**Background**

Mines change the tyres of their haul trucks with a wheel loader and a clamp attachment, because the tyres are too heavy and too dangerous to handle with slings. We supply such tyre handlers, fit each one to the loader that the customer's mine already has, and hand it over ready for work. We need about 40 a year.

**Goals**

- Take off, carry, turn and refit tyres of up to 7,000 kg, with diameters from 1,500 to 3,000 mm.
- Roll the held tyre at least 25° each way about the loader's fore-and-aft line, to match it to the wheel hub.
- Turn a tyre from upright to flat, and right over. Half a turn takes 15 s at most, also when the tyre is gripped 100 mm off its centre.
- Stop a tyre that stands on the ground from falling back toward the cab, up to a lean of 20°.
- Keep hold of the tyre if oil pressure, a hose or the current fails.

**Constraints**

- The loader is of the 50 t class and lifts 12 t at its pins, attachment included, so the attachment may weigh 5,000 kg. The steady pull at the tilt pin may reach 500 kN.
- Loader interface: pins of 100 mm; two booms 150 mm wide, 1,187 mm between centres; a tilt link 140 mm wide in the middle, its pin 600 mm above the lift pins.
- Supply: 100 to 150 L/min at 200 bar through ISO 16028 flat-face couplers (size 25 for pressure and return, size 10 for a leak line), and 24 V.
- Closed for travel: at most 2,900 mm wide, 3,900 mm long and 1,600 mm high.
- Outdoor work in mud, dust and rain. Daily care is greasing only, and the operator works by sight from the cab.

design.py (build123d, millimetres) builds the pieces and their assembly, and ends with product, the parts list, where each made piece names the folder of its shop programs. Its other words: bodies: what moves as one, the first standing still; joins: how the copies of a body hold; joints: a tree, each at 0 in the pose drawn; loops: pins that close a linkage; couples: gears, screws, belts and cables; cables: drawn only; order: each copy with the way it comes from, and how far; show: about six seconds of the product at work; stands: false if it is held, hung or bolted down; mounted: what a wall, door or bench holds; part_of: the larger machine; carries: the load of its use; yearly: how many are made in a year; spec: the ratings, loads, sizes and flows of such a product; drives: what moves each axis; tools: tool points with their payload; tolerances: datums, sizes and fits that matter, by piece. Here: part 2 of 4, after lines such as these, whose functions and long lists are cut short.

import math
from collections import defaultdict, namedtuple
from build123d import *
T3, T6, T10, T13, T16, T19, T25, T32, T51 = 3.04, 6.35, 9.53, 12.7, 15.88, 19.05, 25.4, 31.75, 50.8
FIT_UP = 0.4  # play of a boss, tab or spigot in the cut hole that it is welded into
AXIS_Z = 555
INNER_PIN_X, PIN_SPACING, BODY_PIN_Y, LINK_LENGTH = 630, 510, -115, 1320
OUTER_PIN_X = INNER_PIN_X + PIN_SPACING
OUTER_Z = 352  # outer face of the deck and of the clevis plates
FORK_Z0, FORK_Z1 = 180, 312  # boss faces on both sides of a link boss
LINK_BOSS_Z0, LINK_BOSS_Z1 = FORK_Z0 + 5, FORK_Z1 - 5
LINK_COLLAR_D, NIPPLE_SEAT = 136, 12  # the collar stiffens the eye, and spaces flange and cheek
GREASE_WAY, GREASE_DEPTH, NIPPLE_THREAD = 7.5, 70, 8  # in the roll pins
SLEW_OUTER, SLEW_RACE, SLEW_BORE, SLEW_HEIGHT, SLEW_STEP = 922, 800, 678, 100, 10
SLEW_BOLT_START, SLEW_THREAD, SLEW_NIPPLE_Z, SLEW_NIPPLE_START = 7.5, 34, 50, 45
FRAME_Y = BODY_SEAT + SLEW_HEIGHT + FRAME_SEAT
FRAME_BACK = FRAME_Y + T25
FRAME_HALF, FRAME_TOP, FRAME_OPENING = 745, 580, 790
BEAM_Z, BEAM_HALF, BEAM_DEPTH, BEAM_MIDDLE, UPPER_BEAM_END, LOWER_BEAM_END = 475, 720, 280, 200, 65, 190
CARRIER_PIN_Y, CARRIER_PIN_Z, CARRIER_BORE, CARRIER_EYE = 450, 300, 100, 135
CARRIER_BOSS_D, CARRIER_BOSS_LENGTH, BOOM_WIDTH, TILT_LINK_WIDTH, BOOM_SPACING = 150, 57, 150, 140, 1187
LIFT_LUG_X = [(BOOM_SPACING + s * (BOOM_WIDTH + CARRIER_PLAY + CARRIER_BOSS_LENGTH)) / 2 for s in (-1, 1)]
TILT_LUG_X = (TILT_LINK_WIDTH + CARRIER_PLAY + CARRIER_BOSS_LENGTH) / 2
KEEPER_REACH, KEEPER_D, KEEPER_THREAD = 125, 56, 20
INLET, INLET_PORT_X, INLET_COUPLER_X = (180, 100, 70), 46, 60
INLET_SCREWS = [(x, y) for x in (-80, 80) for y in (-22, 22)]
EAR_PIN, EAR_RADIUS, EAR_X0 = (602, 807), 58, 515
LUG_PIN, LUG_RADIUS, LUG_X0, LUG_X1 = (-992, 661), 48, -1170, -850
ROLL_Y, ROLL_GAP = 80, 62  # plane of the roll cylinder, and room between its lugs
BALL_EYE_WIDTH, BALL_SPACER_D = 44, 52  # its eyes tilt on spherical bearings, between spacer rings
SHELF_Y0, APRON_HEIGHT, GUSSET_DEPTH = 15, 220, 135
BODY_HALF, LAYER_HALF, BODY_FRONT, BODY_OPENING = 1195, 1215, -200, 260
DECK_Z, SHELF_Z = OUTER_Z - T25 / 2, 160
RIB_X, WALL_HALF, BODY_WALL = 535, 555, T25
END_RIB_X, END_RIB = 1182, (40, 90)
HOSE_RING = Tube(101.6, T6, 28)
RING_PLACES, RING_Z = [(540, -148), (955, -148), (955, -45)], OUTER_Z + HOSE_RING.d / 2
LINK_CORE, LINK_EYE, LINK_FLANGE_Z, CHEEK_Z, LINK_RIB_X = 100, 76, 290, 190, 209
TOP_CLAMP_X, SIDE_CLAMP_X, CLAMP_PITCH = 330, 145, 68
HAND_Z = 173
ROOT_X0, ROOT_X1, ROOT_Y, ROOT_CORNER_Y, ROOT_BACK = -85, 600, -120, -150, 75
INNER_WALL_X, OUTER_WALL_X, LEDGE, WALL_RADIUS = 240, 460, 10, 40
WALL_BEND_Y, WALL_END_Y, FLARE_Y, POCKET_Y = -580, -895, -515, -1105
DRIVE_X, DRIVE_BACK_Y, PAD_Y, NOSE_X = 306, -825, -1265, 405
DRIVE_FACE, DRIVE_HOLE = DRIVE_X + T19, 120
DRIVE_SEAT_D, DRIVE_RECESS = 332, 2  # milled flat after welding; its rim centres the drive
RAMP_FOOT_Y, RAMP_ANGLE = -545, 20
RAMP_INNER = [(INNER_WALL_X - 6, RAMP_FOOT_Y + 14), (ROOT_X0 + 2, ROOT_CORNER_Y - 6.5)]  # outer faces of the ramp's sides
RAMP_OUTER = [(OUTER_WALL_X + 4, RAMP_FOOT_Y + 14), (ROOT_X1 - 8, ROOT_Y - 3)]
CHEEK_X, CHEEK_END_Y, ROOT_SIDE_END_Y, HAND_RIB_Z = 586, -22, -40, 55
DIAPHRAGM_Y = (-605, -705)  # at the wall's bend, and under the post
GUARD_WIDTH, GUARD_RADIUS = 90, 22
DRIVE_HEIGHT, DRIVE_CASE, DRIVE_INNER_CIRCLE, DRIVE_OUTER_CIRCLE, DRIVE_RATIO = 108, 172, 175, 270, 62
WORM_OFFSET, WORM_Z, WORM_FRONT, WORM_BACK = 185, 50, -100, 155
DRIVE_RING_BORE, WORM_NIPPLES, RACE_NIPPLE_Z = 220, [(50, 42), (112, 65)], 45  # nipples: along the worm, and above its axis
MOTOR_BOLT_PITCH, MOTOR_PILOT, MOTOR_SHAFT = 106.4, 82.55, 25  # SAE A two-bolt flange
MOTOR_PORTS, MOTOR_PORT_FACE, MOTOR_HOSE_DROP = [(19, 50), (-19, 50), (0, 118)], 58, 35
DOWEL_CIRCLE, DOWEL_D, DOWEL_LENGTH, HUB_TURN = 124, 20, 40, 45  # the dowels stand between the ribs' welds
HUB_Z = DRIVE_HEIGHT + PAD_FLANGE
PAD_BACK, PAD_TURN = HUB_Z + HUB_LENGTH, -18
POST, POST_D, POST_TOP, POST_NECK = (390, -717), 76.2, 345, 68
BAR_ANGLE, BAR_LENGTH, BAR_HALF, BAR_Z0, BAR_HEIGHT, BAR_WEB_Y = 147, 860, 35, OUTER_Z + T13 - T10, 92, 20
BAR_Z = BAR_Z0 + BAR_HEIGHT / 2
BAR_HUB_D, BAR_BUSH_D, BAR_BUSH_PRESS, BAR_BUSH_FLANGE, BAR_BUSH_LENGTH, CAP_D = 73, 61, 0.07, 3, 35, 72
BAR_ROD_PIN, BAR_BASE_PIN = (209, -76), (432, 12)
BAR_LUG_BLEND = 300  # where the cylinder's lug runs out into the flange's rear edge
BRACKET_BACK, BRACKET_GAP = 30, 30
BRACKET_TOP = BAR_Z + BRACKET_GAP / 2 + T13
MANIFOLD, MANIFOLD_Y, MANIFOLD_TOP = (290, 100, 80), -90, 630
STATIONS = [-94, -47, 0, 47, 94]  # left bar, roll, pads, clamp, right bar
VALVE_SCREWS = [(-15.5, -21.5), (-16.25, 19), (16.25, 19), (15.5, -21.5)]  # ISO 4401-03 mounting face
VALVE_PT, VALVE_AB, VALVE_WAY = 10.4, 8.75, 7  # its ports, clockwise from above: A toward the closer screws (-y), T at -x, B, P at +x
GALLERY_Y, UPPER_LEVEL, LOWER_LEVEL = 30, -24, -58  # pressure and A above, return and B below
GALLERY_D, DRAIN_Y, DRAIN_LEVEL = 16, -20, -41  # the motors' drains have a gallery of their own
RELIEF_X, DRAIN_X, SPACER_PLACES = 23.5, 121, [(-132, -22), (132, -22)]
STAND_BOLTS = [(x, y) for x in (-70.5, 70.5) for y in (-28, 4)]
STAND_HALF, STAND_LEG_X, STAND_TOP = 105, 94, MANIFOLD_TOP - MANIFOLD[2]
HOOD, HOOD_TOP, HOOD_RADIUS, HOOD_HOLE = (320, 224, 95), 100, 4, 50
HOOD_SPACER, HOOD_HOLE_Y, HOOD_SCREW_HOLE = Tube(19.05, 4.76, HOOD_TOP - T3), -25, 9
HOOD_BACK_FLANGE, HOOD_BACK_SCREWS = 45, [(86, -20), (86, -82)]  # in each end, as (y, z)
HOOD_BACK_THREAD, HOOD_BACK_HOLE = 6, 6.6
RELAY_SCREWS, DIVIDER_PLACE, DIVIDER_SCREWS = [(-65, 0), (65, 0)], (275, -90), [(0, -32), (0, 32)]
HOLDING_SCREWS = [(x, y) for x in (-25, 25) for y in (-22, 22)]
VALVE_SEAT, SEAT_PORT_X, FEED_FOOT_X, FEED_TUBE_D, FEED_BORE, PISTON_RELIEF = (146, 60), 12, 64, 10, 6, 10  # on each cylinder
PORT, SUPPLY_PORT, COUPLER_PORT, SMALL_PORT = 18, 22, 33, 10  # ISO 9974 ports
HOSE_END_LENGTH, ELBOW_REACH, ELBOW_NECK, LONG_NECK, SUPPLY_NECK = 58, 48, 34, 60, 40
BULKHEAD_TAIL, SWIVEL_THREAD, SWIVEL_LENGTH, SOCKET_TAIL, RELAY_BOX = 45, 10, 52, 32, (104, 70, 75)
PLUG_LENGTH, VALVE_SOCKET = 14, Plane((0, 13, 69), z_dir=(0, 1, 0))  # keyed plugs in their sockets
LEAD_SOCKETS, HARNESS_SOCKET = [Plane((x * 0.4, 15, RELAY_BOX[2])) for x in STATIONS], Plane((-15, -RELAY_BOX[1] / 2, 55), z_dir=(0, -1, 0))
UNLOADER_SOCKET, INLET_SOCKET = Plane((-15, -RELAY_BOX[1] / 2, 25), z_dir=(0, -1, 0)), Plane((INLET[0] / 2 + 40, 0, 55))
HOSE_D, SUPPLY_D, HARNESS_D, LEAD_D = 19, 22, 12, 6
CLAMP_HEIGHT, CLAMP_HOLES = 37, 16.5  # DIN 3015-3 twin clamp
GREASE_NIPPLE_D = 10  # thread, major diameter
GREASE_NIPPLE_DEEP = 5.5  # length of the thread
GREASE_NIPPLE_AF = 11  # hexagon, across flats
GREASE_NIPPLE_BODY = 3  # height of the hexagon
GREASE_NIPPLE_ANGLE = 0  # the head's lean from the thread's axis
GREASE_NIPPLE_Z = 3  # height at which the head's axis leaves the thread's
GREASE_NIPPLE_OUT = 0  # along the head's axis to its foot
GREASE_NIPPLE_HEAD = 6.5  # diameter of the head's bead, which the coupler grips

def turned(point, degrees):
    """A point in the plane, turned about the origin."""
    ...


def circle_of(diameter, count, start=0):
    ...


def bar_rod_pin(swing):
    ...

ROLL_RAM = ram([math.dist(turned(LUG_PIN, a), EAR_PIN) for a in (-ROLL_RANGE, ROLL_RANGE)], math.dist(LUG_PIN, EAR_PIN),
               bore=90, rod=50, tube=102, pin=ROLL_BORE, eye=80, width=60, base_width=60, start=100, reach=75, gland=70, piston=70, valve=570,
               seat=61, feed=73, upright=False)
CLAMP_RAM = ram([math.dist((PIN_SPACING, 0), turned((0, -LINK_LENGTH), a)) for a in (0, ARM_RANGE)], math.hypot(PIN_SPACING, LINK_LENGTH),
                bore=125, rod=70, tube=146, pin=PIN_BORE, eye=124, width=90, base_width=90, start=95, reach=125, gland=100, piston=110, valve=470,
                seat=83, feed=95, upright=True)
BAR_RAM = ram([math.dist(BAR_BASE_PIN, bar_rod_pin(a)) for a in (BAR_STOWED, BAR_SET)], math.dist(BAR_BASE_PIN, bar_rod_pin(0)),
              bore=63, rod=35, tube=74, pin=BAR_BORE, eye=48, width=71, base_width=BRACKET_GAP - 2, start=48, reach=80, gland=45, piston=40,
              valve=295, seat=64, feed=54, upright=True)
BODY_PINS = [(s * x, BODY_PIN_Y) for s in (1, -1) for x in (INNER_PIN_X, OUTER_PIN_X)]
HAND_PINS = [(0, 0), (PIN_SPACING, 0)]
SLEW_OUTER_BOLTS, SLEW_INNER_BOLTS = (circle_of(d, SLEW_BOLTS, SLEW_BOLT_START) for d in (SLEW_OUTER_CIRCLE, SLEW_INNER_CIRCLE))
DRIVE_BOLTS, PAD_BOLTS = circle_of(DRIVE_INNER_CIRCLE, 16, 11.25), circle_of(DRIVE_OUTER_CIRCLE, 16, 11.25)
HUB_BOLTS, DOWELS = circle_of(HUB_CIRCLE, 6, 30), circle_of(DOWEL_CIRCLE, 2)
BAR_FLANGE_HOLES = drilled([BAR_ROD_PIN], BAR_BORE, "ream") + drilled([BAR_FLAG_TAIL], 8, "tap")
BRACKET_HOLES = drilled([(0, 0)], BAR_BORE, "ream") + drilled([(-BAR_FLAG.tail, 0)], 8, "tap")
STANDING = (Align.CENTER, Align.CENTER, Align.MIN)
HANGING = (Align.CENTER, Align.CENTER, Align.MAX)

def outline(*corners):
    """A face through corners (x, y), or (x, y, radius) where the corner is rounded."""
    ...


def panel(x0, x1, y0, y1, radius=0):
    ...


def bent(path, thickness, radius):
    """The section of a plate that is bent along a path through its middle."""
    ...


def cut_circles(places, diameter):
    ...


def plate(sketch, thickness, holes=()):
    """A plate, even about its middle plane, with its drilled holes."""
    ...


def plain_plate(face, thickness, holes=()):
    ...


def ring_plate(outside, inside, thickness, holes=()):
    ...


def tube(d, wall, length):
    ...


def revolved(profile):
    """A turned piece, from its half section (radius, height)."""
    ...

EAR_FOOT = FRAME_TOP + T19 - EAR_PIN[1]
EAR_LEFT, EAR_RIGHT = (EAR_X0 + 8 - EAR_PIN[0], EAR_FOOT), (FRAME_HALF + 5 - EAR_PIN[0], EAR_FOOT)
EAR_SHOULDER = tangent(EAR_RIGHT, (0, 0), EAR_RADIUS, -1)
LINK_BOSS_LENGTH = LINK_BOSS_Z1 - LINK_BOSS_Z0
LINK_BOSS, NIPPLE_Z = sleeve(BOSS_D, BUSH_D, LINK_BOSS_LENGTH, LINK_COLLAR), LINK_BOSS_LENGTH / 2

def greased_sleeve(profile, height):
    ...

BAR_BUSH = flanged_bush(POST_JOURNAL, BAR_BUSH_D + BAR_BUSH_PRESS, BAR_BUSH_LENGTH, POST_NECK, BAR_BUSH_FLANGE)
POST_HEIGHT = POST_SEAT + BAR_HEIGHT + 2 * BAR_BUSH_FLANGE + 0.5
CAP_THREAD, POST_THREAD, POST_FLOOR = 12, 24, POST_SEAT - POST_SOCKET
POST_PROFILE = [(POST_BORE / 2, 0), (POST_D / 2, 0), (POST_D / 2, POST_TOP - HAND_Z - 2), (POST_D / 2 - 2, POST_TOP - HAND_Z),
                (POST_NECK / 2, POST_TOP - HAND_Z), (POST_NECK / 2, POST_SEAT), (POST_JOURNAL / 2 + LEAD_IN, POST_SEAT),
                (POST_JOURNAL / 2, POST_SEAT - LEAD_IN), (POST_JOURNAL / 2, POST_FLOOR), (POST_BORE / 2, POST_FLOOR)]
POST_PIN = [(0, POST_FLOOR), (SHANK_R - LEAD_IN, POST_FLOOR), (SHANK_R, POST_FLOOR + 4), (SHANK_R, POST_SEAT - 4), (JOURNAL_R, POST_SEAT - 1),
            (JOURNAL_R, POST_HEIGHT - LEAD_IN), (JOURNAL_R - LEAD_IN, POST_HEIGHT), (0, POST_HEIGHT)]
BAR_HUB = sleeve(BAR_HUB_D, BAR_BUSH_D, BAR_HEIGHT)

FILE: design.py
def make_bar_post():  # bored after welding
    return revolved(POST_PROFILE)


def make_post_pin():
    with BuildPart() as pin:
        add(revolved(POST_PIN))
        with Locations((0, 0, POST_HEIGHT)):
            Hole(CAP_THREAD / 2, POST_THREAD)
    return pin.part


def make_post_gusset():
    return plain_plate(outline((POST_D / 2, 0), (128, 0), (128, 10), (POST_D / 2 + 10, 116), (POST_D / 2, 116)), T13)


def make_bar_hub():
    return greased_sleeve(BAR_HUB, BAR_HEIGHT / 2)


def make_bar_bush():
    return revolved(BAR_BUSH)


def make_bar_cap():
    return ring_plate(CAP_D, 13.5, T6)


def make_bar_flange():
    x, y = BAR_ROD_PIN
    with BuildSketch() as sketch:
        add(outline((-48, 48, 48), (-48, -48, 48), (100, -48, 60), (x, y - 40, 32), (x + 110, -BAR_HALF, BAR_LUG_BLEND),
                    (BAR_LENGTH, -BAR_HALF, 5), (BAR_LENGTH, BAR_HALF, 5), (130, BAR_HALF, 200), (40, 48, 80)))
        cut_circles([(0, 0)], BAR_HUB_D + FIT_UP)
    return plate(sketch, T10, BAR_FLANGE_HOLES)


BAR_WEB_START, BAR_WEB_END = math.sqrt((BAR_HUB_D / 2) ** 2 - BAR_WEB_Y ** 2), BAR_LENGTH - 14


def make_bar_web():
    return plain_plate(panel(BAR_WEB_START, BAR_WEB_END, T10 - BAR_HEIGHT / 2, BAR_HEIGHT / 2 - T10), T6)


def make_bar_end():
    with BuildSketch() as sketch:
        add(panel(2 - BAR_HALF, BAR_HALF - 2, T10 - BAR_HEIGHT / 2, BAR_HEIGHT / 2 - T10))
        cut_circles([(0, -25)], 7)  # vent
    return plate(sketch, T6)


def make_bracket_lug():
    return plain_plate(outline((-62, BRACKET_BACK), (-62, -30, 20), (30, -30, 29), (30, BRACKET_BACK)), T13, BRACKET_HOLES)


def make_bracket_back():
    return plain_plate(panel(-68, 34, OUTER_Z, BRACKET_TOP), T25)


# ------------------------------------------------------------------ valve bank
Drilling = namedtuple("Drilling", "at along d depth thread thread_depth")  # thread: None, "tap" or "fine"
VALVE_PORTS = [(UPPER_LEVEL, VALVE_PT, -VALVE_AB), (LOWER_LEVEL, -VALVE_PT, VALVE_AB)]  # P and A, T and B


def manifold_drillings():
    """Every hole of the manifold, whose valve face is z = 0."""
    (x1, y1, z1), down, up = (MANIFOLD[0] / 2, MANIFOLD[1] / 2, -MANIFOLD[2]), (0, 0, -1), (0, 0, 1)
    holes = []

    def port(at, along, thread, way, depth):
        holes.append(Drilling(at, along, way, depth, None, 0))
        holes.append(Drilling(at, along, thread, 0, "fine", 10 if thread == SMALL_PORT else 14))

    for y, level, size in ((GALLERY_Y, UPPER_LEVEL, SUPPLY_PORT), (GALLERY_Y, LOWER_LEVEL, SUPPLY_PORT), (DRAIN_Y, DRAIN_LEVEL, PORT)):
        for s in (1, -1):  # pressure, return and drain galleries, drilled from both ends
            port((s * x1, y, level), (-s, 0, 0), size, GALLERY_D, x1 + 3)
    for x in STATIONS:
        for level, feed_x, work_y in VALVE_PORTS:
            port((x + feed_x, y1, level), (0, -1, 0), SMALL_PORT, VALVE_WAY, y1 + 2)  # from the gallery to P or T
            port((x, -y1, level), (0, 1, 0), PORT, VALVE_WAY, y1 + work_y + 2)  # from A or B to its hose
            holes += [Drilling((x + a, b, 0), down, VALVE_WAY, 2 - level, None, 0) for a, b in ((feed_x, 0), (0, work_y))]
        holes += [Drilling((x + a, b, 0), down, 5, 0, "tap", 10) for a, b in VALVE_SCREWS]
    port((RELIEF_X, GALLERY_Y, z1), up, PORT, 12, UPPER_LEVEL - z1)  # the relief cartridge joins the galleries
    port((DRAIN_X, DRAIN_Y, z1), up, PORT, 12, DRAIN_LEVEL - z1)  # the drain line to the loader
    holes += [Drilling((x, y, 0), down, 8, 0, "tap", 16) for x, y in SPACER_PLACES]
    holes += [Drilling((x, y, z1), up, 10, 0, "tap", 16) for x, y in STAND_BOLTS]
    return holes


def make_manifold():
    with BuildPart() as block:
        Box(*MANIFOLD, align=HANGING)
        groups = defaultdict(list)
        for hole in manifold_drillings():
            groups[hole.d, hole.depth or hole.thread_depth].append(Plane(hole.at, z_dir=hole.along))
        for (d, depth), places in groups.items():
            with Locations(*places):
                Cylinder(d / 2, depth, align=STANDING, mode=Mode.SUBTRACT)
    return block.part


HOOD_BEND = HOOD_RADIUS + T3
HOOD_RELIEF = HOOD_BEND + 3  # each wall stops short of the corner


def hood_path(half):
    return [(T3 / 2 - half, -HOOD[2]), (T3 / 2 - half, -T3 / 2), (half - T3 / 2, -T3 / 2), (half - T3 / 2, -HOOD[2])]


HOOD_FRONT_PATH = hood_path(HOOD[1] / 2)[:2] + [(HOOD[1] / 2, -T3 / 2)]
HOOD_BACK_HALF, HOOD_BACK_TOP = (HOOD[0] - 3 * T3) / 2, -HOOD_BEND - 1
HOOD_BACK_PATH = [(s * HOOD_BACK_HALF, HOOD[1] / 2 - y) for s, y in ((-1, HOOD_BACK_FLANGE), (-1, T3 / 2), (1, T3 / 2), (1, HOOD_BACK_FLANGE))]
HOOD_BACK_Z = (HOOD_BACK_TOP - HOOD[2]) / 2


def make_valve_hood():
    length, width, height = HOOD
    with BuildPart() as hood:
        with BuildSketch(Plane.XZ.offset(-width / 2)):
            add(bent(hood_path(length / 2), T3, HOOD_RADIUS))
        extrude(amount=width - HOOD_RELIEF)
        with BuildSketch(Plane.YZ):
            add(bent(HOOD_FRONT_PATH, T3, HOOD_RADIUS))
        extrude(amount=length / 2 - HOOD_RELIEF, both=True)
        with Locations(*[(x, y, 0) for x, y in SPACER_PLACES]):
            Hole(HOOD_SCREW_HOLE / 2)
        with Locations(Plane((0, HOOD_HOLE_Y, -height / 2), z_dir=(1, 0, 0))):
            Hole(HOOD_HOLE / 2)
        with Locations(*[Plane((0, y, z), z_dir=(1, 0, 0)) for y, z in HOOD_BACK_SCREWS]):
            Hole(HOOD_BACK_HOLE / 2)
    return hood.part


def make_hood_back():
    with BuildPart() as back:
        with BuildSketch():
            add(bent(HOOD_BACK_PATH, T3, HOOD_RADIUS))
        extrude(amount=HOOD_BACK_TOP - HOOD_BACK_Z, both=True)
        with Locations(*[Plane((0, y, z - HOOD_BACK_Z), z_dir=(1, 0, 0)) for y, z in HOOD_BACK_SCREWS]):
            Hole(HOOD_BACK_THREAD / 2)
    return back.part


def make_hood_spacer():
    return tube(*HOOD_SPACER)


# ------------------------------------------------------------------ bought units
def grease_ports(*planes, depth=NIPPLE_THREAD):
    with Locations(*planes):
        Hole(SMALL_PORT / 2, depth)


SLEW_NIPPLES = [Plane((x, y, SLEW_NIPPLE_Z), z_dir=(x, y, 0)) for x, y in circle_of(SLEW_OUTER, 4, SLEW_NIPPLE_START)]


def make_slewing_ring_outer():
    race, top = SLEW_RACE / 2 + 0.1, SLEW_HEIGHT
    with BuildPart() as ring:
        add(revolved([(race, SLEW_STEP), (SLEW_OUTER / 2, SLEW_STEP), (SLEW_OUTER / 2, top), (race, top), (race, 65.1), (race + 12, 65.1),
                      (race + 12, 34.9), (race, 34.9)]))
        with Locations(*[(x, y, top) for x, y in SLEW_OUTER_BOLTS]):
            Hole(10, 42)
        grease_ports(*SLEW_NIPPLES)
    return ring.part


def make_slewing_ring_inner():
    race, top = SLEW_RACE / 2, SLEW_HEIGHT - SLEW_STEP
    with BuildPart() as ring:
        add(revolved([(SLEW_BORE / 2, 0), (race, 0), (race, 35), (race + 12, 35), (race + 12, 65), (race, 65), (race, top), (SLEW_BORE / 2, top)]))
        with Locations(*SLEW_INNER_BOLTS):
            Hole(11)
    return ring.part


def along_x(x0, x1, y=0, z=0):
    return Locations(Plane(((x0 + x1) / 2, y, z), z_dir=(1, 0, 0)))


def rod_along_x(diameter, x0, x1, y=0, z=0, mode=Mode.ADD):
    with along_x(x0, x1, y, z):
        Cylinder(diameter / 2, abs(x1 - x0), mode=mode)


def eye_port(ram, x, side):
    return Plane((x, side * ram.eye / 2, 0), z_dir=(0, side, 0))


def ram_eye(ram, x, neck, width):
    """An upright eye has a plain bush, with a grease port on each side; the others have a spherical bearing, greased through the pin."""
    with BuildPart(mode=Mode.PRIVATE) as eye:
        with BuildSketch(Plane.XY if ram.upright else Plane.XZ):
            with Locations((x, 0)):
                Circle(ram.eye / 2)
            add(panel(min(x, x + neck), max(x, x + neck), -ram.eye * 0.36, ram.eye * 0.36))
        extrude(amount=(width if ram.upright else BALL_EYE_WIDTH) / 2, both=True)
        with Locations(Plane((x, 0, 0), z_dir=(0, 0, 1) if ram.upright else (0, 1, 0))):
            if not ram.upright:
                Cylinder(BALL_SPACER_D / 2, width)
            Hole(ram.pin / 2)
        if ram.upright:
            grease_ports(eye_port(ram, x, 1), eye_port(ram, x, -1), depth=NIPPLE_THREAD + 1)
            with Locations(eye_port(ram, x, 1)):
                Hole(2)
    return eye.part


def ram_chamber(ram):
    """Where the bore begins, at the cap, and ends, at the gland."""
    gland = ram.closed - ram.reach - ram.gland
    return gland - ram.piston - ram.stroke, gland


def feed_tube(ram, way, radius, reach, mode):
    """From the valve's seat to the cap end (way -1) or the gland end (1), and down to this height over the barrel's axis."""
    foot, end = ram.valve + way * FEED_FOOT_X, ram_chamber(ram)[way > 0] - way * PISTON_RELIEF / 2
    riser = [(foot, feed_level(ram)), (foot, ram.feed)] if ram.feed > ram.seat else [(foot, ram.feed)]
    with BuildLine(Plane.XZ, mode=Mode.PRIVATE) as run:
        FilletPolyline(*riser, (end, ram.feed), (end, reach), radius=FEED_TUBE_D)
    with BuildSketch(Plane(run.line @ 0, z_dir=run.line % 0), mode=Mode.PRIVATE) as section:
        Circle(radius)
    sweep(section.sketch, run.line, mode=mode)


def feed_level(ram):
    return min(ram.feed, ram.seat - FEED_BORE)


def ram_barrel(ram):
    """A welded barrel with its base eye and a seat for the holding valve. From the seat's two ports, a steel tube feeds each end."""
    (cap, gland), front = ram_chamber(ram), ram.closed - ram.reach
    with BuildPart() as barrel:
        rod_along_x(ram.tube, ram.start, front)
        chamfer(barrel.edges().filter_by(GeomType.CIRCLE), 3)
        rod_along_x(ram.tube + 3, front - 42, front - 5)  # gland nut
        add(ram_eye(ram, 0, ram.start + 1, ram.base_width))
        with Locations((ram.valve, 0, ram.seat)):
            Box(*VALVE_SEAT, ram.seat - 10, align=HANGING)
        for way in (-1, 1):
            feed_tube(ram, way, FEED_TUBE_D / 2, ram.tube / 2 - 3, Mode.ADD)
            feed_tube(ram, way, FEED_BORE / 2, ram.bore / 2 - 2, Mode.SUBTRACT)
            rod_along_x(FEED_BORE + 0.5, ram.valve + way * (SEAT_PORT_X - 4), ram.valve + way * (FEED_FOOT_X + 4), 0, feed_level(ram), Mode.SUBTRACT)
            with Locations((ram.valve + way * SEAT_PORT_X, 0, ram.seat)):
                Hole(FEED_BORE / 2, ram.seat - feed_level(ram))
        rod_along_x(ram.bore, cap, gland, mode=Mode.SUBTRACT)
        rod_along_x(ram.rod + 0.1, cap, front, mode=Mode.SUBTRACT)
        with Locations(*[(ram.valve + x, y, ram.seat) for x, y in HOLDING_SCREWS]):
            Hole(4, 13)
    return barrel.part


def ram_rod(ram):
    """Piston, rod and eye, drawn closed. Both ends of the piston are relieved, so that it never covers a port."""
    cap = ram_chamber(ram)[0]
    with BuildPart() as rod:
        rod_along_x(ram.bore - 0.1, cap + PISTON_RELIEF, cap + ram.piston - PISTON_RELIEF)
        rod_along_x(ram.bore - 2 * FEED_BORE - 2, cap, cap + ram.piston)
        rod_along_x(ram.rod, cap, ram.closed - ram.eye / 2 - 4)
        add(ram_eye(ram, ram.closed, -ram.eye / 2 - 8, ram.width))
    return rod.part


def make_roll_cylinder_barrel():
    return ram_barrel(ROLL_RAM)


def make_roll_cylinder_rod():
    return ram_rod(ROLL_RAM)


def make_clamp_cylinder_barrel():
    return ram_barrel(CLAMP_RAM)


def make_clamp_cylinder_rod():
    return ram_rod(CLAMP_RAM)


def make_bar_cylinder_barrel():
    return ram_barrel(BAR_RAM)


def make_bar_cylinder_rod():
    return ram_rod(BAR_RAM)


def hexagon(across_flats, z0, z1, plane=Plane.XY, mode=Mode.ADD):
    with BuildSketch(plane.offset(z0), mode=Mode.PRIVATE) as sketch:
        RegularPolygon(across_flats / 2, 6, major_radius=False)
    extrude(sketch.sketch, amount=z1 - z0, mode=mode)


HOLDING_PORTS = [(-55, y, 25) for y in (-17, 17)]


def holding_valve():
    with BuildPart() as valve:
        Box(110, 64, 50, align=STANDING)
        chamfer(valve.edges().filter_by(Axis.Z), 2)
        for x, y, z in HOLDING_PORTS:
            cartridge = Plane((-x, y, z + 8), z_dir=(1, 0, 0))
            hexagon(22, 0, 12, cartridge)
            hexagon(13, 12, 32, cartridge)
            rod_along_x(PORT, x, x + 14, y, z, Mode.SUBTRACT)
        with Locations(*HOLDING_SCREWS):
            Hole(4.5)
        with Locations((-SEAT_PORT_X, 0), (SEAT_PORT_X, 0)):  # to the cap end and the gland end, sealed by O-rings
            Cylinder(FEED_BORE / 2, 12, align=STANDING, mode=Mode.SUBTRACT)
    return valve.part


def make_roll_holding_valve():
    return holding_valve()


def make_clamp_holding_valve():
    return holding_valve()


def make_bar_holding_valve():
    return holding_valve()


def drive_nipples(side):
    """Two on the worm's tube, and one below for the race."""
    return ([Plane((x, -side * (WORM_OFFSET + rise), WORM_Z), z_dir=(0, -side, 0)) for x, rise in WORM_NIPPLES]
            + [Plane((0, side * DRIVE_CASE, RACE_NIPPLE_Z), z_dir=(0, side, 0))])


def make_pad_drive_housing_right():
    """Fixed ring, gear case and worm tube of the slewing drive: z along the pad's axis, x backward, the worm on -y."""
    seat, race = DRIVE_SEAT_D / 2, DRIVE_RING_BORE / 2 - 0.1
    with BuildPart() as housing:
        add(revolved([(60, 0), (seat - 0.5, 0), (seat, 0.5), (seat, 4), (DRIVE_CASE, 10), (DRIVE_CASE, 76), (DRIVE_CASE - 8, 84), (race, 84),
                      (race, 95), (60, 95)]))
        rod_along_x(84, WORM_FRONT, WORM_BACK, -WORM_OFFSET, WORM_Z)
        with Locations((WORM_FRONT + 30, -WORM_OFFSET, WORM_Z)):
            Box(60, 104, 92)
        with Locations((WORM_BACK - 30, -WORM_OFFSET, WORM_Z)):
            Box(60, 130, 92)
        cover = Plane((WORM_FRONT, -WORM_OFFSET, WORM_Z), x_dir=(0, 1, 0), z_dir=(-1, 0, 0))  # end cover, with its four bolts
        with BuildSketch(cover):
            RectangleRounded(100, 88, 8)
        extrude(amount=6)
        with BuildSketch(cover):
            with GridLocations(76, 64, 2, 2):
                RegularPolygon(6.5, 6, major_radius=False)
        extrude(amount=11)
        grease_ports(*drive_nipples(1))
        add(revolved([(race, 15), (160.1, 15), (160.1, 70.1), (150.1, 70.1), (150.1, 110), (race, 110)]), mode=Mode.SUBTRACT)
        rod_along_x(50.2, WORM_FRONT + 19.9, WORM_BACK, -WORM_OFFSET, WORM_Z, Mode.SUBTRACT)
        rod_along_x(MOTOR_PILOT, WORM_BACK - 8, WORM_BACK, -WORM_OFFSET, WORM_Z, Mode.SUBTRACT)
        for y in (-MOTOR_BOLT_PITCH / 2, MOTOR_BOLT_PITCH / 2):
            rod_along_x(12, WORM_BACK - 24, WORM_BACK, y - WORM_OFFSET, WORM_Z, Mode.SUBTRACT)
        with Locations(*DRIVE_BOLTS):
            Cylinder(8, 34, align=STANDING, mode=Mode.SUBTRACT)
    return housing.part


def make_pad_drive_housing_left():
    with BuildPart() as housing:
        add(make_pad_drive_housing_right())
        mirror(about=Plane.XZ, mode=Mode.REPLACE)
    return housing.part


def make_pad_drive_ring():
    with BuildPart() as ring:
        add(revolved([(DRIVE_RING_BORE / 2, 15.1), (159.5, 15.1), (159.5, 70), (150, 70), (150, DRIVE_HEIGHT), (DRIVE_RING_BORE / 2, DRIVE_HEIGHT)]))
        with Locations(*[(x, y, DRIVE_HEIGHT) for x, y in PAD_BOLTS]):
            Hole(8, 32)
    return ring.part


def make_pad_drive_worm():
    """The worm, its teeth undrawn, with a keyed bore for the motor: z = 0 is the motor's face."""
    with BuildPart() as worm:
        add(revolved([(0, WORM_FRONT + 20 - WORM_BACK), (25, WORM_FRONT + 20 - WORM_BACK), (25, -8.2), (MOTOR_SHAFT / 2, -8.2),
                      (MOTOR_SHAFT / 2, -56), (0, -56)]))
        with Locations((12, 0, -30)):
            Box(8, 8, 50, mode=Mode.SUBTRACT)
    return worm.part


def make_pad_motor():
    """Orbital motor: its flange on z = 0, its ports toward +x."""
    with BuildPart() as motor:
        with BuildSketch():
            add(outline((0, -84, 14), (52, 0, 40), (0, 84, 14), (-52, 0, 40)))
        extrude(amount=15)
        Cylinder(MOTOR_PILOT / 2 - 0.05, 8, align=HANGING)
        with BuildSketch():
            RectangleRounded(84, 84, 24)
        extrude(amount=142)
        with BuildSketch(Plane.XY.offset(26)):
            add(panel(20, MOTOR_PORT_FACE, -36, 36, 4))
        extrude(amount=110)
        add(revolved([(0, -8), (15.1, -8), (15.1, 29.9), (30.1, 29.9), (30.1, 110.1), (0, 110.1)]), mode=Mode.SUBTRACT)
        with Locations((0, -MOTOR_BOLT_PITCH / 2), (0, MOTOR_BOLT_PITCH / 2)):
            Hole(6.75)
        for y, z in MOTOR_PORTS:
            rod_along_x(PORT, MOTOR_PORT_FACE - 14, MOTOR_PORT_FACE, y, z, Mode.SUBTRACT)
    return motor.part


def make_pad_motor_shaft():
    with BuildPart() as shaft:
        add(revolved([(0, -54), (MOTOR_SHAFT / 2 - 1, -54), (MOTOR_SHAFT / 2, -53), (MOTOR_SHAFT / 2, -8.2), (15, -8.2), (15, 30), (30, 30),
                      (30, 110), (0, 110)]))
        with Locations((12, 0, -32)):  # key DIN 6885 8 x 7 x 32
            Box(7, 8, 32)
    return shaft.part


def make_solenoid_valve():
    """NG6 spool valve with two coils and a terminal box; its ports lie on z = 0."""
    with BuildPart() as valve:
        Box(45, 68, 37, align=STANDING)
        with Locations((0, 0, 37)):
            Box(44, 26, 14, align=STANDING)
        with Locations((0, 0, 51)):
            Box(44, 26, 36, align=STANDING)
        with Locations(VALVE_SOCKET):
            Cylinder(7.5, PLUG_LENGTH, align=STANDING)
        for s in (1, -1):
            with Locations(Plane((0, s * 34, 24), z_dir=(0, s, 0))):
                Cylinder(21.5, 54, align=STANDING)
                Cylinder(14, 66, align=STANDING)
        with Locations(*VALVE_SCREWS):
            Hole(2.75)
        with Locations((-VALVE_PT, 0), (VALVE_PT, 0), (0, -VALVE_AB), (0, VALVE_AB)):
            Cylinder(VALVE_WAY / 2, 12, align=STANDING, mode=Mode.SUBTRACT)
    return valve.part


def make_relief_valve():
    with BuildPart() as valve:
        add(revolved([(0, -46), (5.95, -46), (5.95, -34), (4, -34), (4, -12), (PORT / 2, -12), (PORT / 2, 0), (0, 0)]))
        hexagon(22, 0, 36)
        hexagon(13, 36, 58)
    return valve.part


DIVIDER_PORTS = [((x, 45, 40), (0, 1, 0)) for x in (-20, 20)] + [((s * 50, y, 40), (s, 0, 0)) for s in (1, -1) for y in (-20, 20)]


def make_flow_divider():
    """Divider and combiner for the clamp cylinders, with the tee of their other line; its back lies on z = 0."""
    with BuildPart() as divider:
        Box(100, 90, 70, align=STANDING)
        chamfer(divider.edges().filter_by(Axis.Z), 3)
        hexagon(32, 70, 84)
        with Locations(*[Plane(at, z_dir=way) for at, way in DIVIDER_PORTS]):
            Cylinder(PORT / 2, 14, align=HANGING, mode=Mode.SUBTRACT)
        with Locations(*DIVIDER_SCREWS):
            Hole(4.5)
    return divider.part


def make_relay_box():
    with BuildPart() as box:
        with BuildSketch():
            RectangleRounded(150, RELAY_BOX[1], 10)
        extrude(amount=4)
        with BuildSketch():
            RectangleRounded(*RELAY_BOX[:2], 10)
        extrude(amount=RELAY_BOX[2])
        fillet(box.faces().sort_by(Axis.Z)[-1].edges(), 4)
        with Locations(*LEAD_SOCKETS, UNLOADER_SOCKET):
            Cylinder(7.5, PLUG_LENGTH, align=STANDING)
        with Locations(HARNESS_SOCKET):
            Cylinder(13, PLUG_LENGTH, align=STANDING)
        with Locations(*RELAY_SCREWS):
            Hole(4.5)
    return box.part


def hose_nut(thread, across_flats):
    """The threaded stub, its hexagon and the swivel nut of a hose end."""
    Cylinder(thread / 2, 11, align=HANGING)
    hexagon(across_flats, 0, 6)
    Cylinder(thread / 2, 10, align=STANDING)
    hexagon(across_flats, 9, 21)


def hose_end(thread, across_flats, ferrule):
    with BuildPart() as end:
        hose_nut(thread, across_flats)
        Cylinder(ferrule * 0.3, 30, align=STANDING)
        with Locations((0, 0, 28)):
            Cylinder(ferrule / 2, HOSE_END_LENGTH - 28, align=STANDING)
        Hole(ferrule * 0.18)
    return end.part


def make_hose_end():
    return hose_end(PORT, 22, 23)


def make_supply_end():
    return hose_end(SUPPLY_PORT, 27, 27)


def hose_elbow(thread, across_flats, neck, ferrule, tail=0):
    with BuildPart() as elbow:
        hose_nut(thread, across_flats)
        rod_along_x(ferrule, 18, ELBOW_REACH, 0, neck)
        if tail:
            Cylinder(thread / 2, tail, align=HANGING)
        wall, bore = (20, 20, ferrule * 0.3, Mode.ADD), (-BULKHEAD_TAIL - 1, ELBOW_REACH + 1, ferrule * 0.2, Mode.SUBTRACT)
        for start, end, radius, mode in (wall, bore):
            with BuildLine(Plane.XZ):
                FilletPolyline((0, start), (0, neck), (end, neck), radius=12)
            with BuildSketch(Plane.XY.offset(start)):
                Circle(radius)
            sweep(mode=mode)
    return elbow.part


def make_hose_elbow():
    return hose_elbow(PORT, 22, ELBOW_NECK, 23)


def make_long_hose_elbow():
    return hose_elbow(PORT, 22, LONG_NECK, 23)


def make_supply_elbow():
    return hose_elbow(SUPPLY_PORT, 27, SUPPLY_NECK, 27)


def make_bulkhead_elbow():
    return hose_elbow(PORT, 22, ELBOW_NECK, 23, BULKHEAD_TAIL)

def make_swivel_end():  # its nut screws onto a bulkhead's inner end
    with BuildPart() as end:
        hexagon(22, -SWIVEL_THREAD, 5)
        Cylinder(7, 20, align=STANDING)
        with Locations((0, 0, SWIVEL_LENGTH)):
            Cylinder(11.5, SWIVEL_LENGTH - 18, align=HANGING)
        Cylinder(PORT / 2, SWIVEL_THREAD, align=HANGING, mode=Mode.SUBTRACT)
        Hole(4.2)
    return end.part


# Return, drain and pressure, each as (thread, place, way)
INLET_COUPLERS = [(d, (s * INLET_COUPLER_X, -INLET[1] / 2, 33), (0, -1, 0)) for s, d in ((-1, COUPLER_PORT), (0, PORT), (1, COUPLER_PORT))]
INLET_OUTLETS = [(d, (s * INLET_PORT_X, 0, INLET[2]), (0, 0, 1)) for s, d in ((-1, SUPPLY_PORT), (0, PORT), (1, SUPPLY_PORT))]


def make_inlet_valve():
    """Priority flow regulator with its unloading coil, check valves and return relief; it is screwed on by its face z = 0."""
    with BuildPart() as valve:
        Box(*INLET, align=STANDING)
        chamfer(valve.edges().filter_by(Axis.Z), 3)
        rod_along_x(45, INLET[0] / 2, INLET[0] / 2 + 65, 0, 33)
        with Locations(INLET_SOCKET):
            Cylinder(7.5, PLUG_LENGTH, align=STANDING)
            Cylinder(7.5, 10, align=HANGING)
        hexagon(30, 0, 30, Plane((-INLET[0] / 2, 0, 33), z_dir=(-1, 0, 0)))  # flow setting, under its cap
        for d, at, way in INLET_COUPLERS + INLET_OUTLETS:
            with Locations(Plane(at, z_dir=way)):
                Hole(d / 2, 20)
        with Locations(*INLET_SCREWS):
            Hole(4.5)
    return valve.part


def make_pressure_coupler():  # ISO 16028 flat face, size 25, male
    with BuildPart() as coupler:
        add(revolved([(0, -18), (COUPLER_PORT / 2, -18), (COUPLER_PORT / 2, 0), (22, 0), (22, 55), (18, 58), (18, 66), (16, 68), (18, 70), (18, 90),
                      (0, 90)]))
        hexagon(46, 0, 30)
        with Locations((0, 0, 60)):
            Hole(9)
    return coupler.part


def make_return_coupler():  # ISO 16028 flat face, size 25, female
    with BuildPart() as coupler:
        add(revolved([(0, -18), (COUPLER_PORT / 2, -18), (COUPLER_PORT / 2, 0), (22, 0), (22, 40), (26, 44), (26, 75), (28, 77), (28, 112), (18, 112),
                      (18, 106), (0, 106)]))
        hexagon(46, 0, 30)
    return coupler.part


def make_drain_coupler():  # ISO 16028 flat face, size 10, male
    with BuildPart() as coupler:
        add(revolved([(0, -12), (PORT / 2, -12), (PORT / 2, 0), (12, 0), (12, 36), (10, 38), (10, 44), (8.5, 45.5), (10, 47), (10, 60), (0, 60)]))
        hexagon(27, 0, 20)
    return coupler.part


def make_gauge_coupling():  # M16 x 2 test point with its cap
    with BuildPart() as coupling:
        add(revolved([(0, -12), (SUPPLY_PORT / 2, -12), (SUPPLY_PORT / 2, 0), (10, 0), (10, 32), (9, 33), (0, 33)]))
        hexagon(27, 0, 9)
    return coupling.part


def make_harness_socket():
    with BuildPart() as socket:
        add(revolved([(0, -SOCKET_TAIL), (9, -SOCKET_TAIL), (9, -18), (SUPPLY_PORT / 2, -18), (SUPPLY_PORT / 2, 0), (16, 0), (16, 32), (13, 32),
                      (13, 14), (0, 14)]))
        hexagon(32, 0, 8)
        with Locations((13, 0, 23)):  # key
            Box(4, 3, 18)
    return socket.part


def make_hose_clamp():
    with BuildPart() as clamp:
        Box(30, CLAMP_PITCH - 1, CLAMP_HEIGHT, align=STANDING)
        chamfer(clamp.edges().filter_by(Axis.Z), 2)
        for y in (-CLAMP_HOLES, CLAMP_HOLES):
            rod_along_x(HOSE_D, -15, 15, y, CLAMP_HEIGHT / 2, Mode.SUBTRACT)
        Hole(4.3)
    return clamp.part


def make_clamp_plate():
    with BuildPart() as cover:
        with BuildSketch():
            RectangleRounded(28, CLAMP_PITCH - 5, 4)
        extrude(amount=4)
        Hole(4.3)
    return cover.part


def make_grease_nipple_nipple():
    lean = math.radians(GREASE_NIPPLE_ANGLE)
    along = (math.sin(lean), 0, math.cos(lean))
    with BuildPart() as nipple:
        Cylinder(GREASE_NIPPLE_D / 2, GREASE_NIPPLE_DEEP, align=(Align.CENTER, Align.CENTER, Align.MAX))
        chamfer(nipple.edges().group_by(Axis.Z)[0], 0.6)
        with BuildSketch():
            RegularPolygon(GREASE_NIPPLE_AF / 2, 6, major_radius=False, rotation=30)  # a flat faces +x
        extrude(amount=GREASE_NIPPLE_BODY)
        with BuildSketch(Plane(origin=(0, 0, GREASE_NIPPLE_Z), x_dir=(along[2], 0, -along[0]), z_dir=(0, -1, 0))):  # half the head
            f = GREASE_NIPPLE_OUT
            Polygon((0, 0), (3, 0), (3, f), (2.45, f + 1.4), (2.45, f + 2.8), (GREASE_NIPPLE_HEAD / 2, f + 3.8), (GREASE_NIPPLE_HEAD / 2, f + 4.9),
                    (1.6, f + 7.5), (0, f + 7.5), align=None)
        revolve(axis=Axis((0, 0, GREASE_NIPPLE_Z), along))
        with Locations(Plane(origin=(0, 0, GREASE_NIPPLE_Z), x_dir=(along[2], 0, -along[0]), z_dir=along).offset(GREASE_NIPPLE_OUT + 7.5)):
            Cylinder(1, 1, mode=Mode.SUBTRACT)
            with Locations((0, 0, -0.9)):
                Sphere(0.9)  # the ball that closes it
        with Locations((0, 0, -GREASE_NIPPLE_DEEP)):
            Cylinder(1.25, GREASE_NIPPLE_DEEP + GREASE_NIPPLE_Z, align=(Align.CENTER, Align.CENTER, Align.MIN), mode=Mode.SUBTRACT)
    return nipple.part


def make_nipple_cap():
    with BuildPart() as cap:
        add(revolved([(GREASE_NIPPLE_HEAD / 2, 4), (5.5, 4), (5.5, 6), (4.5, 7), (4.5, 11), (3.5, 12), (0, 12), (0, 10.5),
                      (GREASE_NIPPLE_HEAD / 2, 10.5)]))
    return cap.part


def make_pad_dowel():  # ISO 2338
    with BuildPart() as dowel:
        Cylinder(DOWEL_D / 2, DOWEL_LENGTH, align=STANDING)
        chamfer(dowel.edges().filter_by(GeomType.CIRCLE), 2)
    return dowel.part


def screw_plug(d, length, collar, height, key):
    with BuildPart() as plug:
        add(revolved([(0, -length), (d / 2 - 0.7, -length), (d / 2, 0.7 - length), (d / 2, 0), (collar / 2, 0), (collar / 2, height), (0, height)]))
        hexagon(key, height - 5, height, mode=Mode.SUBTRACT)
    return plug.part


def make_small_plug():
    return screw_plug(SMALL_PORT, 8, 14, 3, 5)


def make_gallery_plug():
    return screw_plug(SUPPLY_PORT, 12, 27, 4, 10)


def hex_bolt(d, length, washer=0):
    flats, head = {6: (10, 4), 8: (13, 5.3), 10: (16, 6.4), 12: (18, 7.5), 16: (24, 10), 20: (30, 12.5)}[d]
    corner = flats / math.sqrt(3)
    with BuildPart() as bolt:
        hexagon(flats, washer, washer + head)
        add(revolved([(0, 0), (corner, 0), (corner, washer + head * 0.85), (flats / 2, washer + head), (0, washer + head)]), mode=Mode.INTERSECT)
        add(revolved([(0, washer - length), (d / 2 - 0.6, washer - length), (d / 2, washer + 0.6 - length), (d / 2, washer), (0, washer)]))
        if washer:
            Cylinder(15, washer, align=STANDING)
    return bolt.part


def washer_bolt():
    return hex_bolt(16, 45, 3)


def cap_screw(d, length):
    head, key = {5: (8.5, 4), 8: (13, 6), 12: (18, 10)}[d]
    with BuildPart() as screw:
        add(revolved([(0, -length), (d / 2 - 0.6, -length), (d / 2, 0.6 - length), (d / 2, 0), (head / 2, 0), (head / 2, d * 0.9),
                      (head / 2 - d * 0.09, d), (0, d)]))
        hexagon(key, d * 0.45, d, mode=Mode.SUBTRACT)
    return screw.part


# ------------------------------------------------------------------ where each copy stands, what it is joined to, and when it goes in
PLACES, BODIES, JOINS = defaultdict(list), defaultdict(list), []
UP, DOWN, OUT, IN, BACK, FORWARD = (0, 0, 1), (0, 0, -1), (1, 0, 0), (-1, 0, 0), (0, 1, 0), (0, -1, 0)
SIDES = {"right": 1, "left": -1}


def lying(z, x=0, y=0, turn=0):
    return Plane((x, y, z), x_dir=(*turned((1, 0), turn), 0), z_dir=UP)


def across(y, x=0, z=0):
    """Upright and facing forward: the piece's x runs sideways, and its y up."""
    return Plane((x, y, z), x_dir=OUT, z_dir=FORWARD)


def lengthwise(x, y=0, z=0):
    """Upright and facing outward: the piece's x runs backward, and its y up."""
    return Plane((x, y, z), x_dir=BACK, z_dir=OUT)


def pointing(at, way, x_dir=None):
    return Plane(at, x_dir=x_dir or (OUT if abs(way[0]) < 0.9 else BACK), z_dir=way)


def upright(start, end, z, way, shift):
    """A plate that stands on the line from start to end; way -1 hangs it below."""
    along = (Vector(*end) - Vector(*start)).normalized()
    return Plane(Vector(*start, z) + along.cross(Vector(UP)) * shift, x_dir=along, z_dir=along.cross(Vector(0, 0, way)))


class Build:
    """A weldment or sub-assembly in its own frame. On the left side every place is mirrored."""

    def __init__(self, body, frame, side=1, steps=None):
        self.body, self.frame, self.side, self.steps = body, frame, side, [] if steps is None else steps

    def within(self, body, frame=Location()):
        return Build(body, self.frame * frame, self.side, self.steps)

    def point(self, *at):
        p = (self.frame * Pos(*at)).position
        return [round(p.X * self.side, 3), round(p.Y, 3), round(p.Z, 3)]

    def way(self, *way):
        p = ((self.frame * Pos(*way)).position - self.frame.position).normalized()
        return [round(p.X * self.side, 5), round(p.Y, 5), round(p.Z, 5)]

    def place(self, piece, plane, flat=False, **joins):
        """One more copy. A flat piece is mirrored by turning it over, any other by turning it round."""
        plane = Plane(self.frame * plane.location)
        origin, x_dir, z_dir = (Vector(v.X * self.side, v.Y, v.Z) for v in (plane.origin, plane.x_dir, plane.z_dir))
        PLACES[piece].append(Plane(origin, x_dir=x_dir, z_dir=z_dir * (self.side if flat else 1)).location)
        copy = f"{piece}-{len(PLACES[piece])}"
        BODIES[self.body].append(copy)
        JOINS.extend([copy, other, kind] for kind, others in joins.items() for other in others)
        return copy

    def step(self, copies, way=None, travel=600):
        self.steps.append({"put": list(copies), **({"from": self.way(*way), "travel": travel} if way else {})})

    def weld(self, piece, plane, way, *to, travel=600, flat=True):
        copy = self.place(piece, plane, flat, weld=to)
        self.step([copy], way, travel)
        return copy

    def fit(self, piece, *planes, travel=100, flat=False, **joins):
        """Copies that go on, or in, along their own z."""
        copies = [self.place(piece, plane, flat, **joins) for plane in planes]
        self.step(copies, planes[0].z_dir, travel)
        return copies

    def add(self, name, group, way=None, travel=600):
        self.steps.append({"group": name, "steps": group.steps})
        self.step(["@" + name], way, travel)


MACHINE = Pos(0, 0, AXIS_Z)
HAND = MACHINE * Pos(INNER_PIN_X, BODY_PIN_Y - LINK_LENGTH, 0)
LINKS = {"outer": MACHINE * Pos(OUTER_PIN_X, BODY_PIN_Y - LINK_LENGTH / 2, 0) * Rot(0, 0, -90),
         "inner": MACHINE * Pos(INNER_PIN_X, BODY_PIN_Y - LINK_LENGTH / 2, 0) * Rot(0, 0, 90)}
DRIVE = HAND * Plane((DRIVE_X + DRIVE_RECESS, PAD_Y, 0), x_dir=BACK, z_dir=IN).location
PAD = DRIVE * Rot(0, 0, PAD_TURN)
MOTOR = DRIVE * Plane((WORM_BACK, -WORM_OFFSET, WORM_Z), x_dir=UP, z_dir=OUT).location
BAR = HAND * Pos(*POST, 0) * Rot(0, 0, BAR_ANGLE)
BANK = MACHINE * Pos(0, MANIFOLD_Y, MANIFOLD_TOP)
ROLL_LINE = MACHINE * Plane((LUG_PIN[0], ROLL_Y, LUG_PIN[1]), x_dir=(EAR_PIN[0] - LUG_PIN[0], 0, EAR_PIN[1] - LUG_PIN[1]),
                            z_dir=(LUG_PIN[1] - EAR_PIN[1], 0, EAR_PIN[0] - LUG_PIN[0])).location
CLAMP_LINE = MACHINE * Plane((OUTER_PIN_X, BODY_PIN_Y, 0), x_dir=(-PIN_SPACING, -LINK_LENGTH, 0), z_dir=UP).location
BAR_LINE = HAND * Plane((*BAR_BASE_PIN, BAR_Z), x_dir=Vector(*bar_rod_pin(0)) - Vector(*BAR_BASE_PIN), z_dir=UP).location
NAMED = {}  # copies that the joints and drives refer to


def weld_bosses(build, pins, long_pins, middle, outer):
    """Four bosses on each pin line; middle and outer hold the upper and the lower plate."""
    for way, inner_plate, outer_plate in zip((1, -1), middle, outer):
        for x, y in pins:
            piece = "Cylinder boss" if (x, y) in long_pins else "Pivot boss"
            build.weld(piece, pointing((x, y, way * FORK_Z0), (0, 0, -way)), (0, 0, way), inner_plate, travel=400, flat=False)
            build.weld("Pivot boss", pointing((x, y, way * FORK_Z1), (0, 0, way)), (0, 0, way), outer_plate, travel=100, flat=False)


def frame_weldment():
    b = Build("frame", MACHINE)
    plate = b.weld("Frame plate", across(FRAME_Y + T25 / 2), None)
    b.weld("Frame ring", across(FRAME_Y), FORWARD, plate)
    beams = [b.weld(f"{which} frame beam", lying(s * (BEAM_Z + T19 / 2), 0, FRAME_BACK), BACK, plate) for which, s in (("Upper", 1), ("Lower", -1))]
    NAMED["mounts"] = []
    # Each lug as (piece, x, 1 if its eye is low, the way that its keeper block faces)
    lugs = [("Lift lug", s * x, 1, s * out) for x, out in zip(LIFT_LUG_X, (-1, 1)) for s in (1, -1)]
    for piece, x, s, out in lugs + [("Tilt lug", s * TILT_LUG_X, -1, s) for s in (1, -1)]:
        group, z = Build("frame", MACHINE), -s * CARRIER_PIN_Z
        lug_plate = group.place(piece, Plane((x, FRAME_BACK, 0), x_dir=BACK, z_dir=(s, 0, 0)), weld=[plate, *beams])
        group.step([lug_plate])
        NAMED["mounts"].append(group.weld("Carrier boss", pointing((x - CARRIER_BOSS_LENGTH / 2, CARRIER_PIN_Y, z), OUT), OUT, lug_plate, travel=100))
        group.weld("Keeper block", lengthwise(x + out * (T25 + T16) / 2, CARRIER_PIN_Y - KEEPER_REACH, z), (out, 0, 0), lug_plate, travel=100)
        b.add(lug_plate.lower(), group, BACK)
    shelf = b.weld("Ear shelf", lying(FRAME_TOP + T19 / 2), UP, plate)
    gussets = [b.weld("Shelf gusset", Plane((x, FRAME_Y, FRAME_TOP), x_dir=FORWARD, z_dir=IN), FORWARD, plate, shelf)
               for x in (EAR_X0 + 12, FRAME_HALF - 12)]
    b.weld("Ear apron", across(FRAME_Y - GUSSET_DEPTH - T13 / 2, 0, FRAME_TOP), FORWARD, *gussets)
    ears = [b.weld(piece, across(ROLL_Y + s * (ROLL_GAP + T25) / 2, *EAR_PIN), UP, shelf)
            for piece, s in (("Rear ear plate", 1), ("Front ear plate", -1))]
    slope = Vector(EAR_SHOULDER[0] - EAR_RIGHT[0], 0, EAR_SHOULDER[1] - EAR_RIGHT[1]).normalized()
    outward = slope.cross(Vector(FORWARD))
    b.weld("Ear strip", Plane(Vector(EAR_PIN[0] + EAR_RIGHT[0], ROLL_Y, EAR_PIN[1] + EAR_FOOT) - outward * (T10 / 2 + 6), x_dir=slope, z_dir=outward),
           outward, *ears)
    return b


def body_weldment():
    b = Build("body", MACHINE)
    back = b.weld("Body back", across(-T25 / 2), None)
    b.weld("Body ring", pointing((0, 0, 0), BACK), BACK, back)
    shelves = [b.weld("Body shelf", lying(s * SHELF_Z), FORWARD, back) for s in (1, -1)]
    decks = [b.weld("Body deck", lying(DECK_Z), FORWARD, back), b.weld("Body shelf", lying(-DECK_Z), FORWARD, back)]
    for x in (RIB_X, -RIB_X):
        b.weld("Body middle rib", lengthwise(x), FORWARD, back, *shelves)
        for s, shelf, deck in zip((1, -1), shelves, decks):
            b.weld("Body outer rib", Plane((x, 0, 0), x_dir=BACK, z_dir=(s, 0, 0)), FORWARD, back, shelf, deck)
    b.weld("Body wall", across(BODY_FRONT - BODY_WALL / 2), FORWARD, *shelves, *decks)
    weld_bosses(b, BODY_PINS, [(OUTER_PIN_X, BODY_PIN_Y), (-OUTER_PIN_X, BODY_PIN_Y)], shelves, decks)
    for x in (END_RIB_X, -END_RIB_X):
        for s, shelf in zip((1, -1), shelves):
            b.weld("Body end rib", Plane((x, -T25, s * (SHELF_Z - T25 / 2)), x_dir=BACK, z_dir=(-s, 0, 0)), (x, 0, 0), back, shelf, travel=100)
    shelf = b.weld("Lug shelf", lying(DECK_Z), BACK, back)
    for x in (LUG_X0 + 20, LUG_X1 - 20):
        b.weld("Shelf gusset", lengthwise(x, 0, OUTER_Z - T25), BACK, back, shelf)
    for s in (1, -1):
        b.weld("Roll lug", across(ROLL_Y + s * (ROLL_GAP + T25) / 2, *LUG_PIN), UP, shelf)
    for s in (1, -1):
        for x, y in RING_PLACES:
            b.weld("Hose ring", lengthwise(s * x - HOSE_RING.length / 2, y, RING_Z), UP, decks[0])
    legs = [b.weld("Stand leg", lengthwise(s * STAND_LEG_X, MANIFOLD_Y), UP, decks[0]) for s in (1, -1)]
    b.weld("Stand top", lying(STAND_TOP - T6 / 2, 0, MANIFOLD_Y), UP, *legs)
    return b


def link(name, which):
    b = Build(f"{name} {which} link", LINKS[which], SIDES[name])
    bottom = b.weld("Link flange", lying(T19 / 2 - LINK_FLANGE_Z), None)
    ribs = [b.weld("Link rib", Plane((x, 0, 0), x_dir=BACK, z_dir=OUT), UP, bottom) for x in (LINK_RIB_X, -LINK_RIB_X)]
    seats, cheeks, uppers = [], [], []
    for end, rib in zip((1, -1), ribs):  # stacked from below: each boss stands on its collar
        for way in (-1, 1):
            cheek, foot = lying(way * (CHEEK_Z + T25 / 2), turn=90 - 90 * end), pointing((end * LINK_LENGTH / 2, 0, way * LINK_BOSS_Z0), (0, 0, way),
                                                                                         (*turned((0, 1), 35 * end), 0))
            below = bottom if way < 0 else b.weld("Link cheek", cheek, (end, 0, 0), rib)
            boss = b.weld("Link boss", foot, UP, below, travel=200, flat=False)
            tie = b.weld("Link tie", Plane((0, 0, 0), x_dir=(end, 0, 0), z_dir=(0, -end * way, 0)), FORWARD, below, boss)
            cheeks.append(b.weld("Link cheek", cheek, UP, rib, boss, tie, travel=200) if way < 0 else below)
            seats.append((foot, boss))
            uppers += [boss, tie] * (way > 0)
    top = b.weld("Link top flange" if which == "outer" else "Link flange", lying(LINK_FLANGE_Z - T19 / 2), UP, *ribs, *uppers)
    b.weld("Notched link web", across(-(LINK_CORE + T10) / 2), FORWARD, top, bottom, *ribs, *cheeks)
    b.weld(f"{which.capitalize()} link web", across((LINK_CORE + T10) / 2), BACK, top, bottom, *ribs, *cheeks)
    for foot, boss in seats:
        b.fit("Link bush", foot.offset(LINK_BOSS_LENGTH), press=[boss])
        b.fit("Link bush", Plane(foot.origin, x_dir=foot.x_dir, z_dir=-foot.z_dir), press=[boss])
        b.fit("Grease nipple", Plane(foot.from_local_coords((LINK_COLLAR_D / 2, 0, NIPPLE_Z)), z_dir=foot.x_dir), travel=30)
    return b


def hand_weldment(name):
    b = Build(f"{name} hand", HAND, SIDES[name])
    bottom = b.weld("Hand flange", lying(T16 / 2 - HAND_Z), None)
    root = b.weld("Hand root wall", across(ROOT_Y + T13 / 2), UP, bottom)
    inner = b.weld("Hand inner wall", lying(0), UP, bottom)
    outer = b.weld("Hand outer wall", lengthwise(OUTER_WALL_X - T13 / 2), UP, bottom, root)
    drive = b.weld(f"{name.capitalize()} drive plate", lengthwise(DRIVE_X + T19 / 2), UP, bottom)
    pocket = b.weld("Pocket wall", across(POCKET_Y + T13 / 2), UP, bottom, drive, outer)
    bulkhead = b.weld("Hand bulkhead", across(WALL_END_Y + T13 / 2), UP, bottom, drive, inner)
    diaphragms = [b.weld("Hand diaphragm", across(y), UP, bottom, inner, outer) for y in DIAPHRAGM_Y]
    top = b.weld("Hand flange", lying(HAND_Z - T16 / 2), UP, root, inner, outer, drive, pocket, bulkhead, *diaphragms)
    b.weld("Hand nose", lengthwise((DRIVE_FACE + NOSE_X) / 2, PAD_Y), FORWARD, drive, top, bottom)
    b.weld("Drive guard", lengthwise(DRIVE_X - GUARD_WIDTH / 2), IN, drive)
    for s in (1, -1):
        b.weld("Hand rib", lying(s * HAND_RIB_Z, OUTER_WALL_X, ROOT_Y), OUT, outer, root)
    side = b.weld("Hand root side", lengthwise(ROOT_X0 + T13 / 2), IN, top, bottom, root)
    clevises, tilt = [], math.radians(RAMP_ANGLE)
    for s, flange in ((1, top), (-1, bottom)):
        rib = b.weld("Hand root rib", Plane((0, ROOT_Y + T13 / 2, 0), x_dir=OUT, z_dir=(0, -s, 0)), (0, 0, s), flange, side)
        cheek = b.weld("Hand root cheek", Plane((CHEEK_X + T10 / 2, 0, 0), x_dir=BACK, z_dir=(s, 0, 0)), (0, 0, s), flange, rib)
        clevises.append(b.weld("Hand clevis plate", lying(s * DECK_Z), (0, 0, s), rib, cheek, side))
        sides = [b.weld(piece, upright(*face, s * HAND_Z, s, shift * T10 / 2), (0, 0, s), flange)
                 for piece, face, shift in (("Ramp inner side", RAMP_INNER, 1), ("Ramp outer side", RAMP_OUTER, -1))]
        normal = Vector(0, -math.sin(tilt), s * math.cos(tilt))
        b.weld("Hand ramp", Plane(Vector(0, RAMP_FOOT_Y, s * HAND_Z) + normal * (T16 / 2), x_dir=OUT, z_dir=normal * s), normal, flange, clevises[-1],
               *sides)
    weld_bosses(b, HAND_PINS, HAND_PINS[:1], (top, bottom), clevises)
    post = b.weld("Bar post", lying(HAND_Z, *POST), UP, top, flat=False)
    for angle in (58, -58):
        way = (*turned((1, 0), angle), 0)
        b.weld("Post gusset", upright(POST, (POST[0] + way[0], POST[1] + way[1]), HAND_Z, 1, 0), UP, top, post)
    back = b.weld("Bracket back", across(BAR_BASE_PIN[1] + BRACKET_BACK + T25 / 2, BAR_BASE_PIN[0]), UP, clevises[0])
    for s in (-1, 1):
        b.weld("Bracket lug", lying(BAR_Z + s * (BRACKET_GAP + T13) / 2, *BAR_BASE_PIN), FORWARD, back)
    b.fit("Post pin", lying(HAND_Z, *POST), travel=150, press=[post])
    return b


def pad_weldment(name):
    b = Build(f"{name} pad", PAD, SIDES[name])
    on_hub = b.within(b.body, Rot(0, 0, HUB_TURN))
    hub = on_hub.weld("Pad hub", lying(HUB_Z), None, flat=False)
    NAMED[name, "pad"] = disc = b.weld("Pad disc", lying(PAD_BACK + T16 / 2), UP, hub)
    for x, y in circle_of(2, 4):
        b.weld("Pad rib", upright((0, 0), (x, y), HUB_Z, 1, 0), (x, y, 0), hub, disc)
    for piece, z in (("Inner tooth ring", PAD_BACK + T16), ("Middle tooth ring", PAD_BACK + T16), ("Outer tooth ring", PAD_BACK)):
        b.weld(piece, lying(z), UP, disc, flat=False)
    on_hub.fit("Pad dowel", *[pointing((x, y, HUB_Z + DOWEL_LENGTH / 2), DOWN) for x, y in DOWELS], travel=50, press=[hub])
    return b


def pad_drive(name):
    b = Build(f"{name} hand", DRIVE, SIDES[name])
    rotor = b.within(f"{name} pad rotor", DRIVE.inverse() * MOTOR)
    housing = b.place(f"Pad drive housing {name}", Plane.XY)
    NAMED[name, "ring"], NAMED[name, "worm"] = b.within(f"{name} pad").place("Pad drive ring", lying(0, turn=PAD_TURN)), rotor.place("Pad drive worm",
                                                                                                                                     Plane.XY)
    b.step([housing, NAMED[name, "ring"], NAMED[name, "worm"]])
    for port in drive_nipples(1):
        b.fit("Nipple cap", port, travel=20, press=b.fit("Grease nipple", port, travel=20))
    return b


def bar_weldment(name):
    b = Build(f"{name} bar", BAR, SIDES[name])
    bottom = b.weld("Bar flange", lying(BAR_Z0 + T10 / 2), None)
    hub = b.weld("Bar hub", lying(BAR_Z0, turn=-90), UP, bottom, flat=False)
    webs = [b.weld("Bar web", across(s * (BAR_WEB_Y + T6 / 2), 0, BAR_Z), UP, bottom, hub) for s in (1, -1)]
    top = b.weld("Bar flange", lying(BAR_Z0 + BAR_HEIGHT - T10 / 2), UP, hub, *webs)
    b.weld("Bar end", lengthwise(BAR_WEB_END + T6 / 2, 0, BAR_Z), OUT, bottom, top, *webs)
    b.fit("Bar bush", lying(BAR_Z0 + BAR_HEIGHT), press=[hub])
    b.fit("Bar bush", pointing((0, 0, BAR_Z0), DOWN), press=[hub])
    b.fit("Grease nipple", pointing((0, -BAR_HUB_D / 2, BAR_Z), FORWARD), travel=30)
    return b


def holding_ports(ram):
    return [pointing((ram.valve + x, y, ram.seat + z), IN) for x, y, z in HOLDING_PORTS]
